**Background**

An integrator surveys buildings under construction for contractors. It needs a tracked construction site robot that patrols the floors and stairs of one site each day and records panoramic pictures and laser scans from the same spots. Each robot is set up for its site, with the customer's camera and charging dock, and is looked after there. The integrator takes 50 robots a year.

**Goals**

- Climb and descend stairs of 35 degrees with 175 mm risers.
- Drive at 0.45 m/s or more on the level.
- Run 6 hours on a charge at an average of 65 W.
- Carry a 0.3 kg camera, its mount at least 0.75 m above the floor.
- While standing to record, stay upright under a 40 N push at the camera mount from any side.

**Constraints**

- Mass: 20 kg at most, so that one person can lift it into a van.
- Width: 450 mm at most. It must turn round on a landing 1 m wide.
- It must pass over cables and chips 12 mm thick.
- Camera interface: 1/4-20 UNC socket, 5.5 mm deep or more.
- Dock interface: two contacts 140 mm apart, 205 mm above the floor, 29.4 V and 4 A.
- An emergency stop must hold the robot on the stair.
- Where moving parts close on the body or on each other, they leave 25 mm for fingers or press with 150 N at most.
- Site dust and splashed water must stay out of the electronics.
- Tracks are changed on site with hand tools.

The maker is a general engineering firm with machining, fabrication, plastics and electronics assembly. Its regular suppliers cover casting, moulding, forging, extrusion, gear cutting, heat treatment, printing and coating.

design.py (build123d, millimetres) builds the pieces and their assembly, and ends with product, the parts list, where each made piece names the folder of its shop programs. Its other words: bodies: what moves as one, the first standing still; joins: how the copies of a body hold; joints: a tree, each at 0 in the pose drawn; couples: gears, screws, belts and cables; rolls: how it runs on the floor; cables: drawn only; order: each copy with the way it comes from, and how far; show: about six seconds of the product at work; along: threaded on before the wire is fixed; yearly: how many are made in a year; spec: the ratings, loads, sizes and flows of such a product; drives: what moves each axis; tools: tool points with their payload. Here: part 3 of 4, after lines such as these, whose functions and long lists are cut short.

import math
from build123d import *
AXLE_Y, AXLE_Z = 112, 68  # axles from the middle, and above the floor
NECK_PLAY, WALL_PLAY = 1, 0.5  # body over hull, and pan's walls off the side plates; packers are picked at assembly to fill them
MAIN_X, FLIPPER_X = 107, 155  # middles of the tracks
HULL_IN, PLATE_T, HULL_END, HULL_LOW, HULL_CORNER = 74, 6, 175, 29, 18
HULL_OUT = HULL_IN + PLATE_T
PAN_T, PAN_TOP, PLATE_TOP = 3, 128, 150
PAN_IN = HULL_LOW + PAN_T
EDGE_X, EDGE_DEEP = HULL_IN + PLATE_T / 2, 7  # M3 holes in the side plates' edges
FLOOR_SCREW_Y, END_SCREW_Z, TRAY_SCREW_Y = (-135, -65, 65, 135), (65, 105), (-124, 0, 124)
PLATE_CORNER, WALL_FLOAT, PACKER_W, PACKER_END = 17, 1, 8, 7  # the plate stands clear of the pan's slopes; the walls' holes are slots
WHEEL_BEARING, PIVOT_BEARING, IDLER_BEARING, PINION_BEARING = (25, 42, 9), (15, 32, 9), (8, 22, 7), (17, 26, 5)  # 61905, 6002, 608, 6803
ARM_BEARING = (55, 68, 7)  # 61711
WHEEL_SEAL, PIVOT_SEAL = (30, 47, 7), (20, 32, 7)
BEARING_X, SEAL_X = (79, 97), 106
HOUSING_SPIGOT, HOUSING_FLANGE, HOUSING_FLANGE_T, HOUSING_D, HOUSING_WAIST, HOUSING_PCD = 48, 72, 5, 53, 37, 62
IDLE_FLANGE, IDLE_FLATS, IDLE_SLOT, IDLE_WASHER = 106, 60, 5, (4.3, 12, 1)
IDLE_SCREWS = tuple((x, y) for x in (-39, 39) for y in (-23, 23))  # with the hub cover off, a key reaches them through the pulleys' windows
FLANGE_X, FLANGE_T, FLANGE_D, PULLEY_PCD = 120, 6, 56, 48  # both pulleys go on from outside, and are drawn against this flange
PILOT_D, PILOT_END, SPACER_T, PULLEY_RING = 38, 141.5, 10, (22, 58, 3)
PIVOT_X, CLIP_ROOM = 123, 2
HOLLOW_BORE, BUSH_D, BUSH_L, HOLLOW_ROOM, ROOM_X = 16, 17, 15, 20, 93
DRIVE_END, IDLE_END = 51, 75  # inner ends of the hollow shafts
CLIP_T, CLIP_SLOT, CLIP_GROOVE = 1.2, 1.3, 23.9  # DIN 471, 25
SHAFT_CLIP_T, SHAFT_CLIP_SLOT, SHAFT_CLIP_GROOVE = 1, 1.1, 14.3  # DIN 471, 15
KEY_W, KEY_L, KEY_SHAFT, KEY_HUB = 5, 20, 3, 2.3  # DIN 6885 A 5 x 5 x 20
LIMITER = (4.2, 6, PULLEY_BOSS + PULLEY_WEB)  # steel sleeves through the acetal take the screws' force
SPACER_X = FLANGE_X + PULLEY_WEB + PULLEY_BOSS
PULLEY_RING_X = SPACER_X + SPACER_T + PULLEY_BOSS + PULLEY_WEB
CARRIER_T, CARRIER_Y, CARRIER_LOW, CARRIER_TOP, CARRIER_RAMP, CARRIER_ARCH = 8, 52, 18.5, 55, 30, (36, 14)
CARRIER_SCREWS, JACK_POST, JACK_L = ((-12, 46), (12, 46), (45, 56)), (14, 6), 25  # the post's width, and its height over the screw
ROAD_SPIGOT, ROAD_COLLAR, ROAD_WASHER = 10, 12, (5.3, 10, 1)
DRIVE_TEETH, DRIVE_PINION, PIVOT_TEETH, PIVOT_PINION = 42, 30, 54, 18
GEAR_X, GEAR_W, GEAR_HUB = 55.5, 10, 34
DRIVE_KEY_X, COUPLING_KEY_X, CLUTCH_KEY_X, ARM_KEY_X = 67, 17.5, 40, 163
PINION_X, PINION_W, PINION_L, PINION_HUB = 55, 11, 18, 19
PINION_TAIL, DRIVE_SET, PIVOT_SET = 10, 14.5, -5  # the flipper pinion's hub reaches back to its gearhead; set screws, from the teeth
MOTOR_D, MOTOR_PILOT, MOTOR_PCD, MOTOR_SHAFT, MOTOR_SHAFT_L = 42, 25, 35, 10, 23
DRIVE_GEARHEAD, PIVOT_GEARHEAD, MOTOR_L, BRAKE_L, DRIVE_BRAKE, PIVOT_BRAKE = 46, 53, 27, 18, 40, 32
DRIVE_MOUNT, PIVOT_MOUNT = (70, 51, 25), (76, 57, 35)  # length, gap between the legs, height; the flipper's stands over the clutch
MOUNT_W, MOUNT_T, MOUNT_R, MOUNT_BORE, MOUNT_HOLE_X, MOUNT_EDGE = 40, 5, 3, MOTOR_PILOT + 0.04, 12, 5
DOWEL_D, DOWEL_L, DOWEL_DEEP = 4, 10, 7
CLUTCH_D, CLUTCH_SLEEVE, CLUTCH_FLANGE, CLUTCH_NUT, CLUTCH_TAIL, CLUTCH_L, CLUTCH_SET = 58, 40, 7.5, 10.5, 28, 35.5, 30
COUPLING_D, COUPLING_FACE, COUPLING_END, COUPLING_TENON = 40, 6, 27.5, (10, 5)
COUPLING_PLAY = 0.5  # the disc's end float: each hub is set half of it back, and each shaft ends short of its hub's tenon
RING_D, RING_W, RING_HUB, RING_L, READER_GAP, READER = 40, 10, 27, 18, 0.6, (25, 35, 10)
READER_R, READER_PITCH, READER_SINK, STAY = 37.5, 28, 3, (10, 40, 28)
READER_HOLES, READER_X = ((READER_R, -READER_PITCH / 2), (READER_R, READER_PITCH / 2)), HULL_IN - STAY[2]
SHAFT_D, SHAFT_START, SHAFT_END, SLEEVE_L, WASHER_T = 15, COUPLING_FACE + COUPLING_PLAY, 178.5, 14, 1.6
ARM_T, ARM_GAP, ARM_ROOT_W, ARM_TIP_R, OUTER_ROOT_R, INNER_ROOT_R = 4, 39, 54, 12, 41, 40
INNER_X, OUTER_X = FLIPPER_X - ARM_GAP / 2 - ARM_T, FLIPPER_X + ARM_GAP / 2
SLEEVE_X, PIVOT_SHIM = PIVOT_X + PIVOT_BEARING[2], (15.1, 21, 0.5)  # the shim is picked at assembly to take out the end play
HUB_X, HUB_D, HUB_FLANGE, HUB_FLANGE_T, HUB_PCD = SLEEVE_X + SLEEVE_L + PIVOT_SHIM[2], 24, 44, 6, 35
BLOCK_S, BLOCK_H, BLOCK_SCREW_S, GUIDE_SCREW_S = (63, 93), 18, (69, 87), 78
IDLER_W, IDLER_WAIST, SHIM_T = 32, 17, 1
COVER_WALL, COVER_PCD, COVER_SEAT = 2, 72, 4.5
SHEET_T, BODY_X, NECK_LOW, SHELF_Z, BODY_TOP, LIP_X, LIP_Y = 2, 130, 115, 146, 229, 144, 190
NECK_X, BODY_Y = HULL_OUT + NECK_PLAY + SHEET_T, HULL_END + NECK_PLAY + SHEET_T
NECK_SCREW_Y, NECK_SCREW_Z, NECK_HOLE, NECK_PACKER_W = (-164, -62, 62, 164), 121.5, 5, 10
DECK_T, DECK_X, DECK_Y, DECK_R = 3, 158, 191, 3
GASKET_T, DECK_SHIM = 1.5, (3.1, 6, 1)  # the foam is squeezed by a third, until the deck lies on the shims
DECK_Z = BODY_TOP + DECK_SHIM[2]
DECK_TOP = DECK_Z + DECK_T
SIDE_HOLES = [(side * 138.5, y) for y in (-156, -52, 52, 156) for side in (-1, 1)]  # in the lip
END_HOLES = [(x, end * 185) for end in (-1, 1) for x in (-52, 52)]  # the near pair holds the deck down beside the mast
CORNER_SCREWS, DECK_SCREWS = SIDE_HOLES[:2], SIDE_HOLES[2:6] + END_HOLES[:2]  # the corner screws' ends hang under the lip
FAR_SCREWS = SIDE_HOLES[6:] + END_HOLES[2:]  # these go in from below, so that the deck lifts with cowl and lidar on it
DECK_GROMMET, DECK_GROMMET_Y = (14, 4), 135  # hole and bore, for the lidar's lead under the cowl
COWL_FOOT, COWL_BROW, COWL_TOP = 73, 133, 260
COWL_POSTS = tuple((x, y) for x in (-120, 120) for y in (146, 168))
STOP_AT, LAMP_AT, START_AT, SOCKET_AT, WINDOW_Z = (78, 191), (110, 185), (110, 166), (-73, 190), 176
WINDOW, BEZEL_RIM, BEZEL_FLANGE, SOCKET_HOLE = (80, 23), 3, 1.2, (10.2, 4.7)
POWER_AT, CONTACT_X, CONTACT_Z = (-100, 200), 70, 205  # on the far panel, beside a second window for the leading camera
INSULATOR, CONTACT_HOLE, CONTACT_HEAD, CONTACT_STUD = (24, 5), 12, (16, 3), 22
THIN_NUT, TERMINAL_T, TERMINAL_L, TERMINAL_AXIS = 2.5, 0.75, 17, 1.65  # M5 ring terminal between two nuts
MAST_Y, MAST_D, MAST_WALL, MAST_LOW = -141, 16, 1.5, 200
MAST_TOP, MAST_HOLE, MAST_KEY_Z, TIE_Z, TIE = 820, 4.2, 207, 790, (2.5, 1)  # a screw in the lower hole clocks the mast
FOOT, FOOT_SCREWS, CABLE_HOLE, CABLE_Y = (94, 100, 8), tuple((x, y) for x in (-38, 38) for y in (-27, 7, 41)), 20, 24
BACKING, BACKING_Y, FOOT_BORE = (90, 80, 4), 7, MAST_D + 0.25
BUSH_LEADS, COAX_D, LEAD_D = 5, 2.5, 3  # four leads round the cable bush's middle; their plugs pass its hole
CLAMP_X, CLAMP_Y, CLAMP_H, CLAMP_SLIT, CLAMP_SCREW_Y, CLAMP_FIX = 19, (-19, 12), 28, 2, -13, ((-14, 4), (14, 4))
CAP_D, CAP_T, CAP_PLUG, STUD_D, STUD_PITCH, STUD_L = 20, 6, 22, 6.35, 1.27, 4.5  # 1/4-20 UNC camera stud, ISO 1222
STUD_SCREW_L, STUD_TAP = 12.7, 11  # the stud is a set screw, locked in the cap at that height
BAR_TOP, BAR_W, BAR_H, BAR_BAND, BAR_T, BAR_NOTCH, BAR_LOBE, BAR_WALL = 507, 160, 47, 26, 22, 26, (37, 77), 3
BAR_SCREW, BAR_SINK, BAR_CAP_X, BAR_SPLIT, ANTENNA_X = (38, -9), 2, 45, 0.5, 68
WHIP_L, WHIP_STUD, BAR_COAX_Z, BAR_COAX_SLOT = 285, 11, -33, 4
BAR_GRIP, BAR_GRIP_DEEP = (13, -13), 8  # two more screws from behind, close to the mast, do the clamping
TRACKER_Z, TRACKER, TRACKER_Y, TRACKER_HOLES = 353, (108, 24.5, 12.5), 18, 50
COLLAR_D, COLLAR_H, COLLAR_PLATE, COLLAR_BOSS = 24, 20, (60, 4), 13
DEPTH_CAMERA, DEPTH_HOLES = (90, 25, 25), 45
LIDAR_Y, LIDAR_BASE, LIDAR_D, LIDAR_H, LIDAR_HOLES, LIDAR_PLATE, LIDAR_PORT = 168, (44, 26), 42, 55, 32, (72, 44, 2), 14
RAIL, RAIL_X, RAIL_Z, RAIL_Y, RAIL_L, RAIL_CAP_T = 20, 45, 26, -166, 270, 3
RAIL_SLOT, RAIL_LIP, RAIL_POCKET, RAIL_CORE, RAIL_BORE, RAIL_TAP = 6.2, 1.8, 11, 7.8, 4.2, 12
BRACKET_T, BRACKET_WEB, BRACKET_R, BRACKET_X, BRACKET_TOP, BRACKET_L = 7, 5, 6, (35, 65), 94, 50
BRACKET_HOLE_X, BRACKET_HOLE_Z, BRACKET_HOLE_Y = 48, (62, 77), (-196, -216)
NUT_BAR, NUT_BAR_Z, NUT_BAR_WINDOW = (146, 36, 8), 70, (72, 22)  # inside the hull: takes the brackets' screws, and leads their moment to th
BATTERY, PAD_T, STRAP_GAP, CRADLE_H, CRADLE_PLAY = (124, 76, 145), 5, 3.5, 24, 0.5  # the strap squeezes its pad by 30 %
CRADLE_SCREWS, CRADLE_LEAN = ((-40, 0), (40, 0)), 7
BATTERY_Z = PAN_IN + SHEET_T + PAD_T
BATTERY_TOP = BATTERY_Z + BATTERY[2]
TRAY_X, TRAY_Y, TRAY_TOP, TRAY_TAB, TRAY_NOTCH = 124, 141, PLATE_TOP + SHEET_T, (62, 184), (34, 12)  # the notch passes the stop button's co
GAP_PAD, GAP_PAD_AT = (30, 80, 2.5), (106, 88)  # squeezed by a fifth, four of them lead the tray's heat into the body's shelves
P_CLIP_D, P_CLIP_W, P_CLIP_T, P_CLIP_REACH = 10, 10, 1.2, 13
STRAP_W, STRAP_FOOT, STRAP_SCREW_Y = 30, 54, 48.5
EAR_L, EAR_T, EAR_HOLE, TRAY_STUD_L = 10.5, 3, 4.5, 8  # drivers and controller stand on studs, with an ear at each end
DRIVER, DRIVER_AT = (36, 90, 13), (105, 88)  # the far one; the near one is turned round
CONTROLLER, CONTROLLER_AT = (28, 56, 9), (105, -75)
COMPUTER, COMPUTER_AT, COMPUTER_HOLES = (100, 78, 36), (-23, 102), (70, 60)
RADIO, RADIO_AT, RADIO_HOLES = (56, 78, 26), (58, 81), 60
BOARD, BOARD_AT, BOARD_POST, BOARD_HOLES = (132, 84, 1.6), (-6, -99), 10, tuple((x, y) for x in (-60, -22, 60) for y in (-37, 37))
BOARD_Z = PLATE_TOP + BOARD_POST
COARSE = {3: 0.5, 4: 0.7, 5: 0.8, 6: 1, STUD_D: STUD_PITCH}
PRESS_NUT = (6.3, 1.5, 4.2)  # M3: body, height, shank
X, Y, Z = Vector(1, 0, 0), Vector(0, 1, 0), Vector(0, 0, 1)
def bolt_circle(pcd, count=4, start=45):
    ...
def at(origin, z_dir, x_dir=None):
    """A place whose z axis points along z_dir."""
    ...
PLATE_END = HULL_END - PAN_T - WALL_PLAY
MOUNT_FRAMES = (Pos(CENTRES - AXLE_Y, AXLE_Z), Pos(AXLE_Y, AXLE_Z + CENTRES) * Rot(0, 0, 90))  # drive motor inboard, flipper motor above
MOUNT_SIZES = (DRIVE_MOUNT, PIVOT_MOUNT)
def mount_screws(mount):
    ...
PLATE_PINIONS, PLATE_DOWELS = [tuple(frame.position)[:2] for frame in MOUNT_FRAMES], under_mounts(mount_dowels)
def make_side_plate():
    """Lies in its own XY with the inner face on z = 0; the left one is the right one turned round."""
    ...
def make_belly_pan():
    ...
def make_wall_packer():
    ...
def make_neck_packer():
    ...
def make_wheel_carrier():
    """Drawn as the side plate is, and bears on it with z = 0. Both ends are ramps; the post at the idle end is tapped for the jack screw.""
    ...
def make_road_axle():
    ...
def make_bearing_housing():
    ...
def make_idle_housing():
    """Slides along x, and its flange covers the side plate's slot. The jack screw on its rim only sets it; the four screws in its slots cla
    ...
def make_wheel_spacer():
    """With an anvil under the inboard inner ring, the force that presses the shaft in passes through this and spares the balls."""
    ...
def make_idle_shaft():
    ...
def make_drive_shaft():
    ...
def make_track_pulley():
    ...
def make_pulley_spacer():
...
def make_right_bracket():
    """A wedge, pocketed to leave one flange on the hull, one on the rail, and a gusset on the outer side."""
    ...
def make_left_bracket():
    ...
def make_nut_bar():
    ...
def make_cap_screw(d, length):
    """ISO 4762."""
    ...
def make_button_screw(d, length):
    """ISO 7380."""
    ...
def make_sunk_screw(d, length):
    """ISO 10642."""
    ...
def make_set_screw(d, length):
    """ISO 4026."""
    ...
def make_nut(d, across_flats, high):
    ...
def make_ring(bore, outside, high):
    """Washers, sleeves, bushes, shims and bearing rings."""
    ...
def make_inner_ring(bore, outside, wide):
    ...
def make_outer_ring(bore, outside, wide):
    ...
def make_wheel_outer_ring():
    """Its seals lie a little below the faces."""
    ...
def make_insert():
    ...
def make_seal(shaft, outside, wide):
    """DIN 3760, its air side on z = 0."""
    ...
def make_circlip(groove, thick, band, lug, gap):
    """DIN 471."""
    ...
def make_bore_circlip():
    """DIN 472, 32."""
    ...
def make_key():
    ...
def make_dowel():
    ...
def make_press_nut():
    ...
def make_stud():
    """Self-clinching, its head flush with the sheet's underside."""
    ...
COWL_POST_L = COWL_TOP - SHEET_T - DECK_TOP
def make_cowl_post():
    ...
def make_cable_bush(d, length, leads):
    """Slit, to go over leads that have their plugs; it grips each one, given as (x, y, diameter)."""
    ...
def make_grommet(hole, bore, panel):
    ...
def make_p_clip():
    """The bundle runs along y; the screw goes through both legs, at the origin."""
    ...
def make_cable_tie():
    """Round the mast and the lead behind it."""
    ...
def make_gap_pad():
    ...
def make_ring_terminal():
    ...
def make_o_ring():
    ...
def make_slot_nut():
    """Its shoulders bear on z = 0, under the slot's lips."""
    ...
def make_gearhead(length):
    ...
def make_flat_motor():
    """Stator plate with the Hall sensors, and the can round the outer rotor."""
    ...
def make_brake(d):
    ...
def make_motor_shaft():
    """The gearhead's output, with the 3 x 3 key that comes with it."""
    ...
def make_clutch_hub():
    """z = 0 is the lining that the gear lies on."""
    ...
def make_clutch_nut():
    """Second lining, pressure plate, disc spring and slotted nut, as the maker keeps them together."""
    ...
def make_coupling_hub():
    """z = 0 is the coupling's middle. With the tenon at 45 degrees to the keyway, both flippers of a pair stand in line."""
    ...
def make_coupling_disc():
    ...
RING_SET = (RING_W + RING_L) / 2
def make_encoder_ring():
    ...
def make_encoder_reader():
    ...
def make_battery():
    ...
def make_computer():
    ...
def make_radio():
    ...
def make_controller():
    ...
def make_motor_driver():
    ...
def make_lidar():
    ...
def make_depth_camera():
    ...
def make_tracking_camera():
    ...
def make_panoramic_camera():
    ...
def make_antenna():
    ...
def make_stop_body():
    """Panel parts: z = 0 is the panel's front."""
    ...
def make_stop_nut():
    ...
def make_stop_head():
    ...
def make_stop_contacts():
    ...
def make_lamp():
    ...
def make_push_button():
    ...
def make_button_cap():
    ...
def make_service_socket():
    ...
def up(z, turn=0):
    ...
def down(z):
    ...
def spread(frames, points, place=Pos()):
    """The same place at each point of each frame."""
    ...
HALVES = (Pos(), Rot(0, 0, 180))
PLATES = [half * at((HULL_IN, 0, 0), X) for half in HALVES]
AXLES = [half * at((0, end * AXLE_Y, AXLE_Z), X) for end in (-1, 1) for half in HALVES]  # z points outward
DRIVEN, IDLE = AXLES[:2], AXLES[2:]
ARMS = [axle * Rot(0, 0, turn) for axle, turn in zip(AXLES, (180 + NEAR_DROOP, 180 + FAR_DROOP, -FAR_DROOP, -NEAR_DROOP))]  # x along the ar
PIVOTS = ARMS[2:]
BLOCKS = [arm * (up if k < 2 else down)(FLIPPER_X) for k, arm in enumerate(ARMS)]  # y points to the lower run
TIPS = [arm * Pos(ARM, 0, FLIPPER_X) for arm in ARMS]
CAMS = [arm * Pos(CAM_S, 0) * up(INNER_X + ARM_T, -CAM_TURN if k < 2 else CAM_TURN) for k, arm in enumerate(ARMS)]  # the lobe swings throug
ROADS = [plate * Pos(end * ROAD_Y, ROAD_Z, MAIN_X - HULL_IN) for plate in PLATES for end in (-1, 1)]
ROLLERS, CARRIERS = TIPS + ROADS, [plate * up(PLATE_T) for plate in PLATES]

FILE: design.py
PULLEYS = [axle * side for axle in AXLES for side in (down(SPACER_X), up(SPACER_X + SPACER_T))]
MOUNTS = [plate * frame * up(-size[2]) for frame, size in zip(MOUNT_FRAMES, MOUNT_SIZES) for plate in PLATES]
DRIVE_MOUNTS, PIVOT_MOUNTS = MOUNTS[:2], MOUNTS[2:]
DRIVE_ROTORS = [mount * Rot(0, 0, 180 / DRIVE_PINION) for mount in DRIVE_MOUNTS]
PIVOT_ROTORS = [mount * Rot(0, 0, 180 / PIVOT_PINION) for mount in PIVOT_MOUNTS]
PINIONS = [rotor * up(PINION_X - HULL_IN + size[2]) for rotors, size in zip((DRIVE_ROTORS, PIVOT_ROTORS), MOUNT_SIZES) for rotor in rotors]
RINGS, STAYS = [arm * down(READER_X) for arm in ARMS[:2]], [axle * up(READER_X, 180) for axle in DRIVEN]
STOP, LAMP, START, SOCKET = (at((x, -BODY_Y, z), -Y) for x, z in (STOP_AT, LAMP_AT, START_AT, SOCKET_AT))
BEZELS = [half * at((0, -BODY_Y, WINDOW_Z), -Y) for half in HALVES]
BUTTONS = (START, at((POWER_AT[0], BODY_Y, POWER_AT[1]), Y))
CHARGERS = [at((side * CONTACT_X, BODY_Y, CONTACT_Z), Y, X * -side) for side in (-1, 1)]  # x points to the middle
TERMINALS = [charger * down(-SHEET_T - INSULATOR[1] - THIN_NUT) for charger in CHARGERS]
MAST = Pos(0, MAST_Y)
IN_BUSH = dict(zip(("right", "tracker", "left", "panorama"), bolt_circle(2 * BUSH_LEADS, 4, 0)))
BAR, COLLAR = MAST * up(BAR_TOP), MAST * up(TRACKER_Z)
RAILS = [at((side * RAIL_X, RAIL_Y, RAIL_Z), -Y) for side in (1, -1)]
BRACKET_SCREWS = [at((side * BRACKET_HOLE_X, -HULL_END, z), -Y) for side in (1, -1) for z in BRACKET_HOLE_Z]
RAIL_SCREWS = [Pos(side * RAIL_X, y, BRACKET_LOW) for side in (1, -1) for y in BRACKET_HOLE_Y]
LIDAR_Z = COWL_TOP + LIDAR_PLATE[2]


def keyed(frames, shaft_d, stations):
    return [frame * at((shaft_d / 2 - KEY_SHAFT, 0, z), X, Z) for frame in frames for z in stations]


def pair(x):
    return (-x, 0), (x, 0)


if __name__ == "__main__":
    side_plate, housing, idle_housing, stay = make_side_plate(), make_bearing_housing(), make_idle_housing(), make_encoder_stay()
    wall_packer, neck_packer, carrier, road_axle = make_wall_packer(), make_neck_packer(), make_wheel_carrier(), make_road_axle()
    drive_shaft, idle_shaft, pulley, main_track, flipper_track = make_drive_shaft(), make_idle_shaft(), make_track_pulley(), make_main_track(), make_flipper_track()

    drive_gear, flipper_gear, drive_pinion, flipper_pinion = make_drive_gear(), make_flipper_gear(), make_drive_pinion(), make_flipper_pinion()
    flipper_shaft, arm_hub, outer_arm, inner_arm, mount, flipper_mount = make_flipper_shaft(), make_arm_hub(), make_outer_arm(), make_inner_arm(), make_motor_mount(), make_flipper_mount()
    arm_block, guide, fork, idler, idler_axle, hub_cover = make_arm_block(), make_track_guide(), make_tension_fork(), make_tip_idler(), make_idler_axle(), make_hub_cover()
    body_side, insulator, contact, rail, rail_cap = make_body_side(), make_contact_insulator(), make_charging_contact(), make_rail(), make_rail_cap()
    spacer, pulley_ring, cam, wheel_spacer, bezel, pane = make_pulley_spacer(), make_pulley_ring(), make_tension_cam(), make_wheel_spacer(), make_window_bezel(), make_window_pane()
    idle_washer, road_washer, limiter = make_ring(*IDLE_WASHER), make_ring(*ROAD_WASHER), make_ring(*LIMITER)
    pinion_inner, pinion_outer, pivot_shim, deck_shim = make_inner_ring(*PINION_BEARING), make_outer_ring(*PINION_BEARING), make_ring(*PIVOT_SHIM), make_ring(*DECK_SHIM)
    wheel_inner, wheel_outer, wheel_seal = make_inner_ring(*WHEEL_BEARING), make_wheel_outer_ring(), make_seal(*WHEEL_SEAL)
    pivot_inner, pivot_outer, pivot_seal = make_inner_ring(*PIVOT_BEARING), make_outer_ring(*PIVOT_BEARING), make_seal(*PIVOT_SEAL)
    idler_inner, idler_outer, shim = make_inner_ring(*IDLER_BEARING), make_outer_ring(*IDLER_BEARING), make_ring(IDLER_BEARING[0] + 0.1, 12, SHIM_T)
    arm_inner, arm_outer, idler_spacer = make_inner_ring(*ARM_BEARING), make_outer_ring(*ARM_BEARING), make_ring(IDLER_BEARING[0] + 0.1, 12, IDLER_W - 2 * IDLER_BEARING[2])
    bush, sleeve, end_washer = make_ring(SHAFT_D + 0.05, BUSH_D, BUSH_L), make_ring(SHAFT_D, PIVOT_SEAL[0], SLEEVE_L), make_ring(6.4, 18, WASHER_T)
    drive_gearhead, pivot_gearhead, motor, motor_shaft = make_gearhead(DRIVE_GEARHEAD), make_gearhead(PIVOT_GEARHEAD), make_flat_motor(), make_motor_shaft()
    drive_brake, pivot_brake, coupling_hub, coupling_disc = make_brake(DRIVE_BRAKE), make_brake(PIVOT_BRAKE), make_coupling_hub(), make_coupling_disc()
    clutch_hub, clutch_nut, encoder_ring, encoder_reader = make_clutch_hub(), make_clutch_nut(), make_encoder_ring(), make_encoder_reader()
    driver, antenna, button, button_cap, depth_camera = make_motor_driver(), make_antenna(), make_push_button(), make_button_cap(), make_depth_camera()
    circlip, shaft_clip, bore_clip = make_circlip(CLIP_GROOVE, CLIP_T, 3, 4.4, 4.2), make_circlip(SHAFT_CLIP_GROOVE, SHAFT_CLIP_T, 2.2, 3.6, 3.3), make_bore_circlip()
    key, dowel, insert, slot_nut, cowl_post, stud, gap_pad = make_key(), make_dowel(), make_insert(), make_slot_nut(), make_cowl_post(), make_stud(), make_gap_pad()
    terminal, thin_nut, m5_nut, antenna_nut, button_nut = make_ring_terminal(), make_nut(5, 8, THIN_NUT), make_nut(5, 8, 4.7), make_nut(STUD_D, 8, 2), make_nut(16, 18, 3)
    press_nut, standoff, m3_nut, p_clip = make_press_nut(), make_ring(3, PRESS_NUT[2], BOARD_POST), make_nut(3, 5.5, 2.4), make_p_clip()
    cable_bush = make_cable_bush(CABLE_HOLE, FOOT[2] + DECK_T + BACKING[2], [(x, y, COAX_D if name in ("left", "right") else LEAD_D) for name, (x, y) in IN_BUSH.items()])
    cap = {size: make_cap_screw(*size) for size in ((3, 40), (4, 10), (4, 16), (4, 25), (4, 30), (4, 40), (5, 12), (5, 16), (5, 30))}
    dome = {size: make_button_screw(*size) for size in ((3, 6), (3, 8), (3, 10), (4, 8), (4, 12), (4, 16), (4, 20), (5, 10), (5, 12), (6, 12))}
    sunk = {size: make_sunk_screw(*size) for size in ((3, 8), (3, 16), (4, 10), (4, 12))}
    grub = {size: make_set_screw(*size) for size in ((3, 4), (4, 6), (4, 12))}

    assembly = Compound(children=[
        # ---- hull
        *[place * side_plate for place in PLATES],  # Side plate
        Pos() * make_belly_pan(),  # Belly pan-1
        *[place * dome[3, 8] for place in spread(HALVES, [(EDGE_X, y) for y in FLOOR_SCREW_Y], down(HULL_LOW))],  # Floor screw
        *[half * at((x, -HULL_END, z), -Y) * dome[3, 8] for half in HALVES for x in (-EDGE_X, EDGE_X) for z in END_SCREW_Z],  # Wall screw
        *[half * at((HULL_IN + PACKER_W / 2, y, 0), -Y, Z) * wall_packer for half in HALVES for y in (-PLATE_END, PLATE_END + WALL_PLAY)],  # Wall packer
        # ---- road wheels
        *[place * carrier for place in CARRIERS],  # Wheel carrier
        *[place * dome[4, 12] for place in spread(CARRIERS, CARRIER_SCREWS, up(CARRIER_T))],  # Carrier screw
        *[place * at((AXLE_Y - IDLE_FLANGE / 2 - JACK_L, AXLE_Z, CARRIER_T / 2), -X) * cap[4, JACK_L] for place in CARRIERS],  # Jack screw
        *[place * road_axle for place in ROADS],  # Road axle
        *[place * idler for place in ROADS],  # Road wheel
        *[place * up(IDLER_W / 2) * road_washer for place in ROADS],  # Road washer
        *[place * up(IDLER_W / 2 + ROAD_WASHER[2]) * dome[5, 10] for place in ROADS],  # Road screw
        # ---- wheels
        *[axle * up(HULL_OUT) * housing for axle in DRIVEN],  # Bearing housing
        *[place * cap[4, 10] for place in spread(DRIVEN, bolt_circle(HOUSING_PCD), up(HULL_OUT + HOUSING_FLANGE_T))],  # Housing screw
        *[axle * up(HULL_OUT) * idle_housing for axle in IDLE],  # Idle housing
        *[place * idle_washer for place in spread(IDLE, IDLE_SCREWS, up(HULL_OUT + HOUSING_FLANGE_T))],  # Housing washer
        *[place * dome[4, 12] for place in spread(IDLE, IDLE_SCREWS, up(HULL_OUT + HOUSING_FLANGE_T + IDLE_WASHER[2]))],  # Idle housing screw
        *[axle * up(BEARING_X[0] + WHEEL_BEARING[2]) * wheel_spacer for axle in AXLES],  # Wheel spacer
        *[axle * up(x) * wheel_outer for axle in AXLES for x in BEARING_X],  # Wheel bearing outer
        *[axle * up(x) * wheel_inner for axle in AXLES for x in BEARING_X],  # Wheel bearing inner
        *[axle * down(SEAL_X + WHEEL_SEAL[2]) * wheel_seal for axle in AXLES],  # Wheel seal
        *[axle * up(FLANGE_X) * drive_shaft for axle in DRIVEN],  # Drive shaft
        *[axle * up(FLANGE_X) * idle_shaft for axle in IDLE],  # Idle shaft
        *[axle * up(x - CLIP_T) * circlip for axles, x in ((DRIVEN, GEAR_X), (IDLE, BEARING_X[0])) for axle in axles],  # Circlip
        *[place * pulley for place in PULLEYS],  # Track pulley
        *[place * limiter for place in spread(PULLEYS, bolt_circle(PULLEY_PCD))],  # Limiter
        *[axle * up(SPACER_X) * spacer for axle in AXLES],  # Pulley spacer
        *[axle * up(PULLEY_RING_X) * pulley_ring for axle in AXLES],  # Pulley ring
        *[place * cap[4, 30] for place in spread(AXLES, bolt_circle(PULLEY_PCD), up(PULLEY_RING_X + PULLEY_RING[2]))],  # Pulley screw
        *[axle * up(MAIN_X) * main_track for axle in DRIVEN],  # Main track
        *[place * key for place in keyed(DRIVEN, WHEEL_BEARING[0], [DRIVE_KEY_X])],  # Gear key
        *[axle * up(GEAR_X) * drive_gear for axle in DRIVEN],  # Drive gear
        # ---- motors
        *[place * mount for place in DRIVE_MOUNTS],  # Motor mount
        *[place * flipper_mount for place in PIVOT_MOUNTS],  # Flipper mount
        *[plate * Pos(*point, -DOWEL_L / 2) * dowel for points in (PLATE_DOWELS[:2], PLATE_DOWELS[2:]) for plate in PLATES for point in points],  # Dowel
        *[place * cap[4, 30] for place in spread(DRIVE_MOUNTS, mount_screws(DRIVE_MOUNT), down(0))],  # Mount screw
        *[place * cap[4, 40] for place in spread(PIVOT_MOUNTS, mount_screws(PIVOT_MOUNT), down(0))],  # Flipper mount screw
        *[place * sunk[4, 10] for place in spread(MOUNTS, bolt_circle(MOTOR_PCD), up(MOUNT_T))],  # Gearhead screw
        *[place * drive_gearhead for place in DRIVE_MOUNTS],  # Drive gearhead
        *[place * up(-DRIVE_GEARHEAD) * motor for place in DRIVE_MOUNTS],  # Drive motor
        *[place * up(-DRIVE_GEARHEAD - MOTOR_L) * drive_brake for place in DRIVE_MOUNTS],  # Drive brake
        *[place * motor_shaft for place in DRIVE_ROTORS],  # Drive motor shaft
        *[place * drive_pinion for place in PINIONS[:2]],  # Drive pinion
        *[place * pivot_gearhead for place in PIVOT_MOUNTS],  # Flipper gearhead
        *[place * up(-PIVOT_GEARHEAD) * motor for place in PIVOT_MOUNTS],  # Flipper motor
        *[place * up(-PIVOT_GEARHEAD - MOTOR_L) * pivot_brake for place in PIVOT_MOUNTS],  # Flipper brake
        *[place * motor_shaft for place in PIVOT_ROTORS],  # Flipper motor shaft
        *[place * flipper_pinion for place in PINIONS[2:]],  # Flipper pinion
        *[place * at((-MOTOR_SHAFT / 2 - 4, 0, DRIVE_SET if k < 2 else PIVOT_SET), -X) * grub[3, 4] for k, place in enumerate(PINIONS)],  # Pinion set screw
        *[place * up(PINION_L) * pinion_outer for place in PINIONS],  # Pinion bearing outer
        *[place * up(PINION_L) * pinion_inner for place in PINIONS],  # Pinion bearing inner
        # ---- flipper pivots: 1 is the far one, 2 the near one; the idle side's shaft has the clutch, the driven side's the encoder
        *[arm * flipper_shaft for arm in ARMS],  # Flipper shaft
        *[arm * up(PIVOT_X - SHAFT_CLIP_T) * shaft_clip for arm in ARMS],  # Shaft circlip
        *[axle * up(SLEEVE_X) * bore_clip for axle in AXLES],  # Bore circlip
        *[place * key for place in keyed(ARMS, SHAFT_D, [COUPLING_KEY_X])],  # Coupling key
        *[arm * up(COUPLING_PLAY / 2) * coupling_hub for arm in ARMS],  # Coupling hub
        *[arm * at((-SHAFT_D / 2 - 12, 0, COUPLING_KEY_X + COUPLING_PLAY / 2), -X) * grub[4, 12] for arm in ARMS],  # Coupling set screw
        *[place * coupling_disc for place in PIVOTS],  # Coupling disc
        *[axle * up(x) * bush for axles, x in ((DRIVEN, DRIVE_END), (IDLE, IDLE_END)) for axle in axles],  # Pivot bush
        *[axle * up(PIVOT_X) * pivot_outer for axle in AXLES],  # Pivot bearing outer
        *[axle * up(PIVOT_X) * pivot_inner for axle in AXLES],  # Pivot bearing inner
        *[axle * down(PILOT_END) * pivot_seal for axle in AXLES],  # Pivot seal
        *[axle * up(SLEEVE_X) * sleeve for axle in AXLES],  # Seal sleeve
        *[axle * up(SLEEVE_X + SLEEVE_L) * pivot_shim for axle in AXLES],  # Pivot shim
        *[place * key for place in keyed(PIVOTS, SHAFT_D, [CLUTCH_KEY_X])],  # Clutch key
        *[place * up(GEAR_X + GEAR_W) * clutch_hub for place in PIVOTS],  # Clutch hub
        *[axle * up(GEAR_X, 90) * flipper_gear for axle in IDLE],  # Flipper gear
        *[place * up(GEAR_X) * clutch_nut for place in PIVOTS],  # Clutch nut
        *[place * at((-SHAFT_D / 2 - 6, 0, GEAR_X + GEAR_W - CLUTCH_SET), -X) * grub[4, 6] for place in PIVOTS],  # Clutch set screw
        *[place * encoder_ring for place in RINGS],  # Encoder ring
        *[place * at((-SHAFT_D / 2 - 6, 0, RING_SET), -X) * grub[4, 6] for place in RINGS],  # Encoder set screw
        *[place * down(0) * encoder_reader for place in STAYS],  # Encoder reader
        *[place * stay for place in STAYS],  # Encoder stay
        *[place * cap[3, 40] for place in spread(STAYS, READER_HOLES, down(READER_SINK - READER[2]))],  # Reader screw
        # ---- flippers
        *[place * key for place in keyed(ARMS, SHAFT_D, [ARM_KEY_X])],  # Arm key
        *[arm * up(OUTER_X) * arm_hub for arm in ARMS],  # Arm hub
        *[arm * up(OUTER_X) * outer_arm for arm in ARMS],  # Outer arm
        *[place * dome[5, 10] for place in spread(ARMS, bolt_circle(HUB_PCD), up(SHAFT_END))],  # Hub screw
        *[arm * up(SHAFT_END) * end_washer for arm in ARMS],  # End washer
        *[arm * up(SHAFT_END + WASHER_T) * dome[6, 12] for arm in ARMS],  # End screw
        *[arm * up(SHAFT_END) * hub_cover for arm in ARMS],  # Hub cover
        *[place * dome[3, 8] for place in spread(ARMS, COVER_SCREWS, up(SHAFT_END + COVER_SEAT))],  # Cover screw
        *[arm * up(INNER_X) * inner_arm for arm in ARMS],  # Inner arm
        *[axle * up(SPACER_X + SPACER_T - ARM_BEARING[2]) * arm_outer for axle in AXLES],  # Arm bearing outer
        *[axle * up(SPACER_X + SPACER_T - ARM_BEARING[2]) * arm_inner for axle in AXLES],  # Arm bearing inner
        *[place * arm_block for place in BLOCKS],  # Arm block
        *[place * sunk[4, 10] for place in spread(ARMS, [(s, 0) for s in BLOCK_SCREW_S], down(INNER_X))],  # Inner block screw
        *[place * sunk[4, 10] for place in spread(ARMS, [(s, 0) for s in BLOCK_SCREW_S], up(SHAFT_END))],  # Outer block screw
        *[place * guide for place in BLOCKS],  # Track guide
        *[place * at((GUIDE_SCREW_S, GUIDE_SEAT, 0), Y) * cap[4, 16] for place in BLOCKS],  # Guide screw
        *[place * cam for place in CAMS],  # Tension cam
        *[place * down(-ARM_T) * sunk[4, 12] for place in CAMS],  # Cam screw
        *[tip * fork for tip in TIPS],  # Tension fork
        *[tip * idler_axle for tip in TIPS],  # Idler axle
        *[tip * idler for tip in TIPS],  # Tip idler
        *[tip * face(IDLER_W / 2 * side) * idler_outer for tip in ROLLERS for face, side in ((up, -1), (down, 1))],  # Idler bearing outer
        *[tip * face(IDLER_W / 2 * side) * idler_inner for tip in ROLLERS for face, side in ((up, -1), (down, 1))],  # Idler bearing inner
        *[tip * face(IDLER_W / 2 * side) * shim for tip in TIPS for face, side in ((down, -1), (up, 1))],  # Idler shim
        *[tip * up(IDLER_BEARING[2] - IDLER_W / 2) * idler_spacer for tip in ROLLERS],  # Idler spacer
        *[tip * up(ARM_GAP / 2 + ARM_T) * dome[5, 12] for tip in TIPS],  # Tip screw
        *[arm * up(FLIPPER_X) * flipper_track for arm in ARMS],  # Flipper track
        # ---- body
        *[half * body_side for half in HALVES],  # Body side
        Pos() * make_near_panel(),  # Near panel-1
        Rot(0, 0, 180) * make_far_panel(),  # Far panel-1
        *[half * at((NECK_X, y, NECK_SCREW_Z), X) * dome[4, 8] for half in HALVES for y in NECK_SCREW_Y],  # Neck screw
        *[place * Pos(0, NECK_SCREW_Z) * neck_packer for place in CARRIERS],  # Neck packer
        *[Pos(*point) * down(BODY_TOP - SHEET_T) * press_nut for point in CORNER_SCREWS + DECK_SCREWS],  # Deck nut
        *[place * bezel for place in BEZELS],  # Window bezel
        *[place * down(-SHEET_T - BEZEL_FLANGE) * pane for place in BEZELS],  # Window pane
        SOCKET * make_service_socket(),  # Service socket-1
        STOP * make_stop_body(),  # Stop button-1
        STOP * make_stop_head(),  # Stop head-1
        STOP * make_stop_nut(),  # Stop nut-1
        STOP * make_stop_contacts(),  # Stop contacts-1
        LAMP * make_lamp(),  # Lamp-1
        LAMP * down(-SHEET_T) * make_nut(10, 13, 2),  # Lamp nut-1
        *[place * button for place in BUTTONS],  # Push button
        *[place * button_cap for place in BUTTONS],  # Button cap
        *[place * down(-SHEET_T) * button_nut for place in BUTTONS],  # Button nut
        *[place * side * insulator for side in (up(0), down(-SHEET_T)) for place in CHARGERS],  # Contact insulator
        *[place * up(INSULATOR[1]) * contact for place in CHARGERS],  # Charging contact
        *[place * up(-THIN_NUT) * thin_nut for place in TERMINALS],  # Contact nut
        *[place * terminal for place in TERMINALS],  # Ring terminal
        *[place * up(TERMINAL_T) * m5_nut for place in TERMINALS],  # Terminal nut
        # ---- battery and electronics
        up(PAN_IN) * make_battery_tray(),  # Battery tray-1
        *[Pos(*point) * up(PAN_IN + SHEET_T) * press_nut for point in CRADLE_SCREWS],  # Battery tray nut
        *[Pos(*point) * down(HULL_LOW) * dome[3, 8] for point in CRADLE_SCREWS],  # Battery tray screw
        up(PAN_IN + SHEET_T) * make_battery_pad(),  # Battery pad-1
        up(BATTERY_Z) * make_battery(),  # Battery-1
        up(BATTERY_TOP + STRAP_GAP - PAD_T) * make_strap_pad(),  # Strap pad-1
        up(TRAY_TOP) * make_battery_strap(),  # Battery strap-1
        *[Pos(0, side * STRAP_SCREW_Y) * down(PLATE_TOP) * press_nut for side in (-1, 1)],  # Strap nut
        *[Pos(0, side * STRAP_SCREW_Y) * up(TRAY_TOP + SHEET_T) * dome[3, 6] for side in (-1, 1)],  # Strap screw
        up(PLATE_TOP) * make_electronics_tray(),  # Electronics tray-1
        *[Pos(x, y) * up(TRAY_TOP) * dome[3, 8] for x, y in TRAY_SCREWS if y],  # Tray screw
        *[half * Pos(EDGE_X, 0, TRAY_TOP) * p_clip for half in HALVES],  # Cable clip
        *[half * Pos(EDGE_X, 0, TRAY_TOP + 2 * P_CLIP_T) * dome[3, 10] for half in HALVES],  # Clip screw
        *[Pos(x * GAP_PAD_AT[0], y * GAP_PAD_AT[1], SHELF_Z + SHEET_T) * gap_pad for x in (1, -1) for y in (-1, 1)],  # Gap pad
        *[half * Pos(*DRIVER_AT, TRAY_TOP) * driver for half in HALVES],  # Motor driver
        *[Pos(*point) * up(PLATE_TOP) * stud for point in TRAY_STUDS],  # Tray stud
        *[Pos(*point) * up(TRAY_TOP + EAR_T) * m3_nut for point in TRAY_STUDS],  # Stud nut
        Pos(*COMPUTER_AT, TRAY_TOP) * make_computer(),  # Computer-1
        Pos(*RADIO_AT, TRAY_TOP) * make_radio(),  # Radio-1
        *[Pos(*point) * down(PLATE_TOP) * dome[3, 6] for point in BOX_SCREWS],  # Box screw
        Pos(*CONTROLLER_AT, TRAY_TOP) * make_controller(),  # Controller-1
        *[Pos(*point) * up(PLATE_TOP) * standoff for point in BOARD_POSTS],  # Board standoff
        Pos(*BOARD_AT, BOARD_Z) * make_power_board(),  # Power board-1
        *[Pos(*point) * up(BOARD_Z + BOARD[2]) * dome[3, 6] for point in BOARD_POSTS],  # Board screw
        *[half * at((0, CAMERA_BACK, WINDOW_Z), -Y) * depth_camera for half in HALVES],  # Depth camera
        *[half * at((x, CAMERA_BACK + SHEET_T, WINDOW_Z), Y) * dome[3, 6] for half in HALVES for x, _ in pair(DEPTH_HOLES / 2)],  # Depth camera screw
        # ---- deck and cowl
        up(BODY_TOP) * make_deck_gasket(),  # Deck gasket-1
        *[Pos(*point) * up(BODY_TOP) * deck_shim for point in SIDE_HOLES + END_HOLES],  # Deck shim
        up(DECK_Z) * make_deck(),  # Deck-1
        Pos(0, DECK_GROMMET_Y, DECK_TOP) * make_grommet(*DECK_GROMMET, DECK_T),  # Deck grommet-1
        *[Pos(*point) * up(DECK_TOP) * sunk[3, 8] for point in DECK_SCREWS],  # Deck screw
        *[Pos(*point) * up(DECK_TOP) * sunk[3, 16] for point in CORNER_SCREWS],  # Corner screw
        *[Pos(*point) * up(DECK_TOP) * press_nut for point in FAR_SCREWS],  # Far nut
        *[Pos(*point) * down(BODY_TOP - SHEET_T) * dome[3, 8] for point in FAR_SCREWS],  # Far screw
        *[Pos(*point) * up(DECK_TOP) * cowl_post for point in COWL_POSTS],  # Cowl post
        up(DECK_TOP) * make_cowl(),  # Cowl-1
        *[Pos(*point) * up(COWL_TOP) * dome[3, 6] for point in COWL_POSTS],  # Cowl screw
        Pos(0, LIDAR_Y, COWL_TOP) * make_lidar_plate(),  # Lidar plate-1
        Pos(0, LIDAR_Y, LIDAR_Z) * make_lidar(),  # Lidar-1
        *[Pos(x, LIDAR_Y) * down(COWL_TOP - SHEET_T) * dome[3, 8] for x, _ in pair(LIDAR_HOLES / 2)],  # Lidar screw
        # ---- mast
        MAST * up(DECK_TOP) * make_mast_foot(),  # Mast foot-1
        MAST * up(CLAMP_TOP) * make_backing_plate(),  # Backing plate-1
        *[place * cap[4, 25] for place in spread([MAST], FOOT_SCREWS, down(CLAMP_TOP))],  # Foot screw
        MAST * Pos(0, CABLE_Y, DECK_TOP + FOOT[2]) * cable_bush,  # Cable bush-1
        MAST * up(DECK_Z + DECK_T / 2) * make_o_ring(),  # Mast seal-1
        MAST * up(CLAMP_TOP) * make_mast_clamp(),  # Mast clamp-1
        *[place * sunk[4, 12] for place in spread([MAST], CLAMP_FIX, up(DECK_Z))],  # Clamp fixing screw
        MAST * at((CLAMP_X, CLAMP_SCREW_Y, CLAMP_TOP - CLAMP_H / 2), X) * cap[5, 30],  # Clamp screw-1
        MAST * up(MAST_LOW) * make_mast(),  # Mast-1
        MAST * at((0, CLAMP_Y[1], MAST_KEY_Z), Y) * dome[4, 8],  # Mast key screw-1
        MAST * up(TIE_Z) * make_cable_tie(),  # Cable tie-1
        MAST * up(MAST_TOP) * make_mast_cap(),  # Mast cap-1

        MAST * up(MAST_TOP + CAP_T + STUD_L) * make_set_screw(STUD_D, STUD_SCREW_L),  # Camera stud-1
        MAST * up(MAST_TOP + CAP_T) * make_panoramic_camera(),  # Panoramic camera-1
        COLLAR * make_camera_collar(),  # Camera collar-1
        COLLAR * make_collar_cap(),  # Collar cap-1
        COLLAR * at((0, TRACKER_Y, 0), Y) * insert,  # Collar insert-1
        COLLAR * at((0, -COLLAR_BOSS, 0), -Y) * cap[4, 30],  # Collar screw-1
        COLLAR * at((0, TRACKER_Y, 0), Y) * make_tracking_camera(),  # Tracking camera-1
        *[COLLAR * at((x, TRACKER_Y - COLLAR_PLATE[1], 0), -Y) * dome[3, 8] for x, _ in pair(TRACKER_HOLES / 2)],  # Tracking camera screw
        BAR * make_antenna_bar(),  # Antenna bar-1
        BAR * make_antenna_bar_cap(),  # Antenna bar cap-1
        *[BAR * at((x, BAR_T / 2, BAR_SCREW[1]), Y) * insert for x, _ in pair(BAR_SCREW[0])],  # Bar insert
        *[BAR * at((x, BAR_SINK - BAR_T / 2, BAR_SCREW[1]), -Y) * dome[4, 20] for x, _ in pair(BAR_SCREW[0])],  # Bar screw
        *[BAR * at((x, -BAR_SPLIT, BAR_GRIP[1]), Y) * insert for x, _ in pair(BAR_GRIP[0])],  # Grip insert
        *[BAR * at((x, BAR_T / 2 - BAR_SINK, BAR_GRIP[1]), Y) * dome[4, 16] for x, _ in pair(BAR_GRIP[0])],  # Grip screw
        *[place * antenna for place in spread([BAR], pair(ANTENNA_X))],  # Antenna
        *[place * antenna_nut for place in spread([BAR], pair(ANTENNA_X), down(-BAR_WALL))],  # Antenna nut
        # ---- rails
        Pos() * make_right_bracket(),  # Right bracket-1
        Pos() * make_left_bracket(),  # Left bracket-1
        at((0, NUT_BAR[2] + PAN_T - HULL_END, NUT_BAR_Z), -Y) * make_nut_bar(),  # Nut bar-1
        *[place * up(BRACKET_T) * cap[5, 16] for place in BRACKET_SCREWS],  # Bracket screw
        *[place * rail for place in RAILS],  # Rail
        *[place * up(-RAIL_LIP) * slot_nut for place in RAIL_SCREWS],  # Slot nut
        *[place * up(BRACKET_T) * cap[5, 12] for place in RAIL_SCREWS],  # Rail screw
        *[place * up(RAIL_L) * rail_cap for place in RAILS],  # Rail cap
        *[place * up(RAIL_L + RAIL_CAP_T) * dome[5, 10] for place in RAILS],  # Rail cap screw
    ])


# ================================================================ the product
def made(folder, material, finish, *threads):
    return {"folder": folder, "material": material, "finish": finish, **({"threads": list(threads)} if threads else {})}


def bought(name, grams, material, finish, *threads, **more):
    return {"bought": name, "grams": grams, "material": material, "finish": finish, **({"threads": list(threads)} if threads else {}), **more}


def thread(d, start, end, pitch=None, male=False):
    return {"male": male, "d": d, "pitch": pitch or COARSE[d], "from": list(start), "to": list(end)}


def taps(d, points, start, end):
    return [thread(d, (x, y, start), (x, y, end)) for x, y in points]


def copies(name, first, count=1):
    """The first-th set of count copies."""
    return [f"{name}-{(first - 1) * count + k + 1}" for k in range(count)]


SHEET, ALLOY, GEAR_STEEL, ACETAL = "aluminium 5052-H32", "aluminium 6061-T6", "alloy steel 42CrMo4", "acetal (POM)"
BLUE, GREY, DARK_GREY, BLACK = "#1a2148 paint", "#93919b paint", "#6d6c76 paint", "#17171b paint"
BLACK_PLASTIC, TRACK_RUBBER = "#161619 plastic", "#3b383c plastic"
DRIVE_UNIT = "brushless gear motor 24 V 80 W with Hall encoder, 0.4 N m spring brake and 42 mm planetary gearhead 36:1"
PIVOT_UNIT = "brushless gear motor 24 V 50 W with Hall encoder, 0.14 N m spring brake and 42 mm planetary gearhead 250:1"
WHEEL_UNIT, CLUTCH_UNIT = "ball bearing 61905-2RS C3 25 x 42 x 9", "friction torque limiter 58 mm, bore 15, 10 to 70 N m, set to 45"
ARM_UNIT, COUPLING_UNIT = "ball bearing 61711-2RS 55 x 68 x 7", "Oldham coupling 40 x 55, keyed bores 15, 30 N m (60 peak), for 2.5 offset"
ENCODER_UNIT, STOP_UNIT = "absolute magnetic ring encoder 5 V, bore 15", "emergency stop button 22 mm, 40 mm head, twist release, 2 NC"
LAMP_UNIT, BUTTON_UNIT = "LED pilot lamp 24 V 0.5 W, 10 mm, white", "push button 16 mm 24 V 2 A, momentary, 2 NO"
ANTENNA_UNIT, KEY_NAME = "whip antenna 2.4 GHz with SMA bulkhead foot", "parallel key DIN6885 A 5 x 5 x 20, steel C45"
GEARHEAD_TAPS = taps(4, bolt_circle(MOTOR_PCD), 0, -8)
# Screws in metal go in with medium threadlocker, and only the drive gears are greased. The laps of pan, side plates, housings and body get a bead
# of sealant, and the mast's foot is bedded in it
STANDARD = {
    "ISO7380 M3x6": ("Strap screw", "Box screw", "Board screw", "Depth camera screw", "Cowl screw"),
    "ISO7380 M3x8": ("Floor screw", "Wall screw", "Cover screw", "Battery tray screw", "Tray screw", "Lidar screw", "Tracking camera screw", "Far screw"),
    "ISO7380 M3x10": ("Clip screw",), "ISO7380 M4x8": ("Neck screw", "Mast key screw"), "ISO7380 M4x12": ("Carrier screw", "Idle housing screw"),
    "ISO7380 M4x16": ("Grip screw",), "ISO7380 M4x20": ("Bar screw",),
    "ISO7380 M5x10": ("Hub screw", "Rail cap screw", "Road screw"), "ISO7380 M5x12": ("Tip screw",), "ISO7380 M6x12": ("End screw",),
    "ISO4762 M3x40": ("Reader screw",), "ISO4762 M4x10": ("Housing screw",), "ISO4762 M4x16": ("Guide screw",), "ISO4762 M4x25": ("Foot screw", "Jack screw"),
    "ISO4762 M4x30": ("Mount screw", "Pulley screw", "Collar screw"), "ISO4762 M4x40": ("Flipper mount screw",), "ISO4762 M5x12": ("Rail screw",),
    "ISO4762 M5x16": ("Bracket screw",), "ISO4762 M5x30": ("Clamp screw",), "ISO10642 M3x8": ("Deck screw",), "ISO10642 M3x16": ("Corner screw",),
    "ISO10642 M4x10": ("Gearhead screw", "Inner block screw", "Outer block screw"), "ISO10642 M4x12": ("Clamp fixing screw", "Cam screw"),
    "ISO4026 M3x4": ("Pinion set screw",), "ISO4026 M4x6": ("Clutch set screw", "Encoder set screw"), "ISO4026 M4x12": ("Coupling set screw",),
    "ISO7089 M5": ("Road washer",), "ISO4032 M3": ("Stud nut",), "STUD M3x8": ("Tray stud",),
    "ISO4035 M5": ("Contact nut",), "ISO4032 M5": ("Terminal nut",), "ISO2338 4x10": ("Dowel",), "INSERT M4x6": ("Collar insert", "Bar insert", "Grip insert"),
    "CLINCH M3": ("Deck nut", "Battery tray nut", "Strap nut", "Far nut"), "STANDOFF M3x10": ("Board standoff",), "ORING 16x2": ("Mast seal",),
    "BEARING 6002": ("Pivot bearing inner", "Pivot bearing outer"), "BEARING 608": ("Idler bearing inner", "Idler bearing outer"),
    "BEARING 6803": ("Pinion bearing inner", "Pinion bearing outer"),
}
PIECES = {
    "Side plate": made("side_plate", ALLOY, BLACK),
    "Belly pan": made("belly_pan", SHEET, BLACK),
    "Wall packer": made("wall_packer", SHEET, "aluminium"),
    "Neck packer": made("neck_packer", SHEET, "aluminium"),
    "Wheel carrier": made("wheel_carrier", ALLOY, BLACK),
    "Road axle": made("road_axle", "stainless steel 303", "stainless steel"),
    "Bearing housing": made("bearing_housing", ALLOY, "aluminium"),
    "Idle housing": made("idle_housing", ALLOY, "aluminium"),
    "Wheel spacer": made("wheel_spacer", ALLOY, "aluminium"),
    "Drive shaft": made("drive_shaft", GEAR_STEEL, "blackened steel"),
    "Idle shaft": made("idle_shaft", GEAR_STEEL, "blackened steel"),
    "Track pulley": made("track_pulley", ACETAL, BLACK_PLASTIC),
    "Pulley spacer": made("pulley_spacer", ALLOY, "aluminium"),
    "Pulley ring": made("pulley_ring", ALLOY, "aluminium"),
    "Drive gear": made("drive_gear", GEAR_STEEL, "steel"),
    "Flipper gear": made("flipper_gear", GEAR_STEEL, "steel"),
    "Drive pinion": made("drive_pinion", GEAR_STEEL, "steel"),
    "Flipper pinion": made("flipper_pinion", GEAR_STEEL, "steel"),
    "Motor mount": made("motor_mount", ALLOY, "aluminium"),
    "Flipper mount": made("flipper_mount", ALLOY, "aluminium"),
    "Encoder stay": made("encoder_stay", ALLOY, "aluminium"),
    "Flipper shaft": made("flipper_shaft", "hardened shaft steel", "steel"),
    "Arm hub": made("arm_hub", "steel C45", "blackened steel"),
    "Outer arm": made("outer_arm", ALLOY, "aluminium"),
    "Inner arm": made("inner_arm", ALLOY, BLACK),
    "Arm block": made("arm_block", ALLOY, BLACK),
    "Track guide": made("track_guide", "PA12", BLACK_PLASTIC),
    "Tension fork": made("tension_fork", "stainless steel 304", "stainless steel"),
    "Tension cam": made("tension_cam", ALLOY, "aluminium"),
    "Tip idler": made("tip_idler", ACETAL, BLACK_PLASTIC),
    "Road wheel": made("tip_idler", ACETAL, BLACK_PLASTIC),
    "Idler axle": made("idler_axle", "stainless steel 303", "stainless steel"),
    "Hub cover": made("hub_cover", "PA12", "#a4a2ac plastic"),
    "Body side": made("body_side", SHEET, BLUE),
    "Near panel": made("near_panel", SHEET, BLUE),
    "Far panel": made("far_panel", SHEET, BLUE),
    "Window bezel": made("window_bezel", "PA12", "#6f7480 plastic"),
    "Window pane": made("window_pane", "acrylic", "clear"),
    "Contact insulator": made("contact_insulator", "PA12", BLACK_PLASTIC),
    "Charging contact": made("charging_contact", "brass C360", "brass", thread(5, (0, 0, -2), (0, 0, -CONTACT_STUD), male=True)),
    "Battery tray": made("battery_tray", SHEET, "aluminium"),
    "Battery pad": made("battery_pad", "foam", BLACK_PLASTIC),
    "Strap pad": made("strap_pad", "foam", BLACK_PLASTIC),
    "Battery strap": made("battery_strap", SHEET, "aluminium"),
    "Electronics tray": made("electronics_tray", SHEET, "aluminium"),
    "Power board": made("power_board", "FR4", "#1f6b3a plastic"),
    "Deck gasket": made("deck_gasket", "foam", BLACK_PLASTIC),
    "Deck": made("deck", SHEET, GREY),
    "Cowl": made("cowl", SHEET, DARK_GREY),
    "Lidar plate": made("lidar_plate", SHEET, BLUE),
    "Mast foot": made("mast_foot", ALLOY, BLUE),
    "Backing plate": made("backing_plate", ALLOY, "aluminium"),
    "Mast clamp": made("mast_clamp", ALLOY, "aluminium"),
    "Mast": made("mast", "aluminium 7075-T6", BLACK),
    "Mast cap": made("mast_cap", ALLOY, BLACK, thread(STUD_D, (0, 0, CAP_T), (0, 0, CAP_T - STUD_TAP))),
    "Camera collar": made("camera_collar", "PA12", BLACK_PLASTIC),
    "Collar cap": made("collar_cap", "PA12", BLACK_PLASTIC),
    "Antenna bar": made("antenna_bar", "PA12", BLACK_PLASTIC),
    "Antenna bar cap": made("antenna_bar_cap", "PA12", BLACK_PLASTIC),
    "Right bracket": made("right_bracket", ALLOY, "aluminium"),
    "Left bracket": made("left_bracket", ALLOY, "aluminium"),
    "Nut bar": made("nut_bar", ALLOY, "aluminium"),
    "Rail": made("rail", "aluminium 6063-T6", "aluminium"),
    "Rail cap": made("rail_cap", "PA12", BLACK_PLASTIC),
    **{piece: {"bought": name} for name, pieces in STANDARD.items() for piece in pieces},
    "Main track": bought("cleated track belt, 8 mm pitch, 104 teeth, 44 wide, with notched guide rib", 270, "rubber", TRACK_RUBBER, flexible=True),
    "Flipper track": bought("cleated track belt, 8 mm pitch, 70 teeth, 44 wide, with notched guide rib", 180, "rubber", TRACK_RUBBER, flexible=True),
    "Wheel bearing inner": bought(WHEEL_UNIT, 14, "steel", "steel"),
    "Wheel bearing outer": bought(WHEEL_UNIT, 28, "steel", "steel"),
    "Arm bearing inner": bought(ARM_UNIT, 17, "steel", "steel"),
    "Arm bearing outer": bought(ARM_UNIT, 28, "steel", "steel"),
    "Wheel seal": bought("rotary shaft seal 30 x 47 x 7, type AS, nbr", 16, "rubber", BLACK_PLASTIC),
    "Pivot seal": bought("rotary shaft seal 20 x 32 x 7, type AS, nbr", 8, "rubber", BLACK_PLASTIC),
    "Pivot bush": bought("wrapped composite bush 15 x 17 x 15", 6, "steel", "steel"),
    "Seal sleeve": bought("hardened inner ring IR 15 x 20 x 14", 15, "steel", "steel"),
    "Circlip": bought("shaft circlip DIN 471 25 x 1.2, groove 23.9 x 1.3", 2, "spring steel", "blackened steel", flexible=True),
    "Shaft circlip": bought("shaft circlip DIN 471 15 x 1, groove 14.3 x 1.1", 0.7, "spring steel", "blackened steel", flexible=True),
    "Bore circlip": bought("bore circlip DIN 472 32 x 1.2, groove 33.7 x 1.3", 2.3, "spring steel", "blackened steel", flexible=True),
    **{piece: bought(KEY_NAME, 4, "steel", "steel") for piece in ("Gear key", "Coupling key", "Clutch key", "Arm key")},
    "Limiter": bought("knurled compression limiter M4, 4.2 x 6 x 6", 0.7, "steel", "zinc steel"),
    "End washer": bought("large washer ISO 7093 6.4 x 18 x 1.6", 3, "steel", "zinc steel"),
    "Housing washer": bought("large washer ISO 7093 4.3 x 12 x 1", 0.8, "steel", "zinc steel"),
    "Pivot shim": bought("shim ring 15 x 21 x 0.5, DIN 988", 0.7, "steel", "steel"),
    "Deck shim": bought("shim ring 3 x 6 x 1, DIN 988", 0.2, "steel", "steel"),
    "Idler shim": bought("spacer washer 8 x 12 x 1", 0.5, "steel", "steel"),
    "Idler spacer": bought("bearing spacer 8 x 12 x 18", 3, "aluminium", "aluminium"),
    "Drive gearhead": bought(DRIVE_UNIT, 300, "steel", "steel", *GEARHEAD_TAPS),
    "Drive motor": bought(DRIVE_UNIT, 150, "steel", BLACK),
    "Drive brake": bought(DRIVE_UNIT, 80, "steel", "zinc steel"),
    "Drive motor shaft": bought(DRIVE_UNIT, 20, "steel", "steel"),
    "Flipper gearhead": bought(PIVOT_UNIT, 360, "steel", "steel", *GEARHEAD_TAPS),
    "Flipper motor": bought(PIVOT_UNIT, 115, "steel", BLACK),
    "Flipper brake": bought(PIVOT_UNIT, 60, "steel", "zinc steel"),
    "Flipper motor shaft": bought(PIVOT_UNIT, 20, "steel", "steel"),
    "Clutch hub": bought(CLUTCH_UNIT, 240, "steel", "blackened steel", thread(4, (-CLUTCH_TAIL / 2, 0, -CLUTCH_SET), (-SHAFT_D / 2, 0, -CLUTCH_SET)),
                         thread(CLUTCH_SLEEVE, (0, 0, -GEAR_W - 6), (0, 0, -GEAR_W - CLUTCH_NUT), 1.5, male=True)),
    "Clutch nut": bought(CLUTCH_UNIT, 90, "steel", "blackened steel", thread(CLUTCH_SLEEVE, (0, 0, -6), (0, 0, -CLUTCH_NUT), 1.5)),
    "Coupling hub": bought(COUPLING_UNIT, 65, "aluminium", "aluminium", thread(4, (-COUPLING_D / 2, 0, COUPLING_KEY_X), (-SHAFT_D / 2, 0, COUPLING_KEY_X))),
    "Coupling disc": bought(COUPLING_UNIT, 14, "acetal", BLACK_PLASTIC),
    "Encoder ring": bought(ENCODER_UNIT, 45, "aluminium", "aluminium", thread(4, (-RING_HUB / 2, 0, RING_SET), (-SHAFT_D / 2, 0, RING_SET))),
    "Encoder reader": bought(ENCODER_UNIT, 20, "ABS", BLACK_PLASTIC),
    "Battery": bought("lithium-ion battery 25.2 V 20 Ah with protection board, thermistor and switch input, one corner keyed", 2400, "ABS", "#2a4a8a plastic"),
    "Motor driver": bought("dual brushless motor driver 24 V 2 x 10 A with CAN, two-channel STO, encoder input and economising brake outputs on their own supply", 90, "aluminium", BLACK),
    "Gap pad": bought("thermal gap pad 3 W/m K, 30 x 80 x 2.5, tacky", 14, "silicone", "#7d8fa6 plastic"),
    "Computer": bought("fanless computer 15 W, for 24 V (9 to 36)", 330, "aluminium", BLACK, *taps(3, [(x * COMPUTER_HOLES[0] / 2, y * COMPUTER_HOLES[1] / 2) for x in (-1, 1) for y in (-1, 1)], 0, 6)),
    "Radio": bought("mesh radio with Ethernet switch 12 V 6 W", 140, "aluminium", "aluminium", *taps(3, [(0, y * RADIO_HOLES / 2) for y in (-1, 1)], 0, 6)),
    "Controller": bought("motion controller 5 V 1 W with CAN, inertial sensor and 30 V inputs", 25, "ABS", BLACK_PLASTIC),
    "Lidar": bought("planar lidar 12 V 3 W, Ethernet", 130, "PC", BLACK_PLASTIC, *taps(3, pair(LIDAR_HOLES / 2), 0, 6)),
    "Depth camera": bought("stereo depth camera, USB 5 V 2 W", 72, "aluminium", BLACK, *taps(3, pair(DEPTH_HOLES / 2), 0, 5)),
    "Tracking camera": bought("stereo tracking camera, USB 5 V 1.5 W", 55, "aluminium", BLACK, *taps(3, pair(TRACKER_HOLES / 2), 0, 5)),
    "Panoramic camera": bought("360-degree camera, USB 5 V 5 W", 170, "ABS", BLACK_PLASTIC, thread(STUD_D, (0, 0, 0), (0, 0, STUD_L + 1))),
    "Camera stud": bought("socket set screw 1/4-20 UNC x 1/2, stainless", 2.5, "stainless steel", "stainless steel", thread(STUD_D, (0, 0, 0), (0, 0, -STUD_SCREW_L), male=True)),
    "Antenna": bought(ANTENNA_UNIT, 22, "ABS", BLACK_PLASTIC, thread(STUD_D, (0, 0, -1), (0, 0, -WHIP_STUD), 0.7, male=True)),
    "Antenna nut": bought(ANTENNA_UNIT, 0.5, "brass", "brass", thread(STUD_D, (0, 0, 0), (0, 0, 2), 0.7)),
    "Stop button": bought(STOP_UNIT, 14, "PA6", BLACK_PLASTIC, thread(22, (0, 0, -0.5), (0, 0, -13), 1.5, male=True)),
    "Stop head": bought(STOP_UNIT, 14, "PA6", "#a3161c plastic"),
    "Stop nut": bought(STOP_UNIT, 4, "PA6", BLACK_PLASTIC, thread(22, (0, 0, -SHEET_T), (0, 0, -SHEET_T - 6), 1.5)),
    "Stop contacts": bought(STOP_UNIT, 28, "PA6", BLACK_PLASTIC),
    "Lamp": bought(LAMP_UNIT, 5, "PC", "#f4f6ff plastic", thread(10, (0, 0, -0.5), (0, 0, -12), 0.75, male=True)),
    "Lamp nut": bought(LAMP_UNIT, 1, "brass", "steel", thread(10, (0, 0, 0), (0, 0, 2), 0.75)),
    "Push button": bought(BUTTON_UNIT, 12, "aluminium", BLACK, thread(16, (0, 0, -0.5), (0, 0, -15), 1, male=True)),
    "Button cap": bought(BUTTON_UNIT, 1, "aluminium", BLACK),
    "Button nut": bought(BUTTON_UNIT, 2, "brass", "steel", thread(16, (0, 0, 0), (0, 0, 3), 1)),
    "Service socket": bought("snap-in USB-C panel socket", 2, "PA6", "steel"),
    "Cowl post": bought("hexagon spacer M3 x 25, male and female", 5, "brass", "steel", thread(3, (0, 0, 0), (0, 0, -6), male=True), *taps(3, [(0, 0)], COWL_POST_L, COWL_POST_L - 8)),
    "Cable bush": bought("slit rubber cable bush for a 20 mm hole, four leads", 6, "rubber", BLACK_PLASTIC),
    "Cable tie": bought("cable tie 2.5 x 100", 0.3, "PA6", BLACK_PLASTIC, flexible=True),
    "Deck grommet": bought("slit rubber grommet for a 14 mm hole, 14 x 4, 3 mm panel", 1.8, "rubber", BLACK_PLASTIC, flexible=True),
    "Cable clip": bought("nylon P-clip 10 mm, 10 wide, M3", 0.9, "PA6", BLACK_PLASTIC),
    "Ring terminal": bought("insulated ring lug, M5 stud, 1.5 mm2", 0.6, "copper", "steel"),
    "Slot nut": bought("slot nut M5 for slot 6", 2, "steel", "zinc steel", *taps(5, [(0, 0)], 1, -3.4)),
}

CORNERS = (1, 2, 3, 4)
WHEEL_NAMES = ("right drive", "left drive", "right idle", "left idle")
PIVOT_NAMES = ("far flippers", "near flippers")
PIVOT_OF = {1: 2, 2: 1, 3: 1, 4: 2}  # the flipper pair that each corner belongs to
HOLLOW = {1: "Drive shaft-1", 2: "Drive shaft-2", 3: "Idle shaft-1", 4: "Idle shaft-2"}
HOUSING = {1: "Bearing housing-1", 2: "Bearing housing-2", 3: "Idle housing-1", 4: "Idle housing-2"}
ROLLER = {r: f"Tip idler-{r}" if r < 5 else f"Road wheel-{r - 4}" for r in range(1, 9)}
ROTORS = {m: ("Drive" if m < 3 else "Flipper", (m - 1) % 2 + 1) for m in CORNERS}  # by motor mount


def each(c, **counts):
    """Corner c's copies of the pieces named."""
    return [copy for name, count in counts.items() for copy in copies(name.replace("_", " "), c, count)]


def xyz(vector):
    return [round(v, 3) + 0 for v in vector]


def way(place, local=Z):
    return xyz((place * Pos(local)).position - place.position)
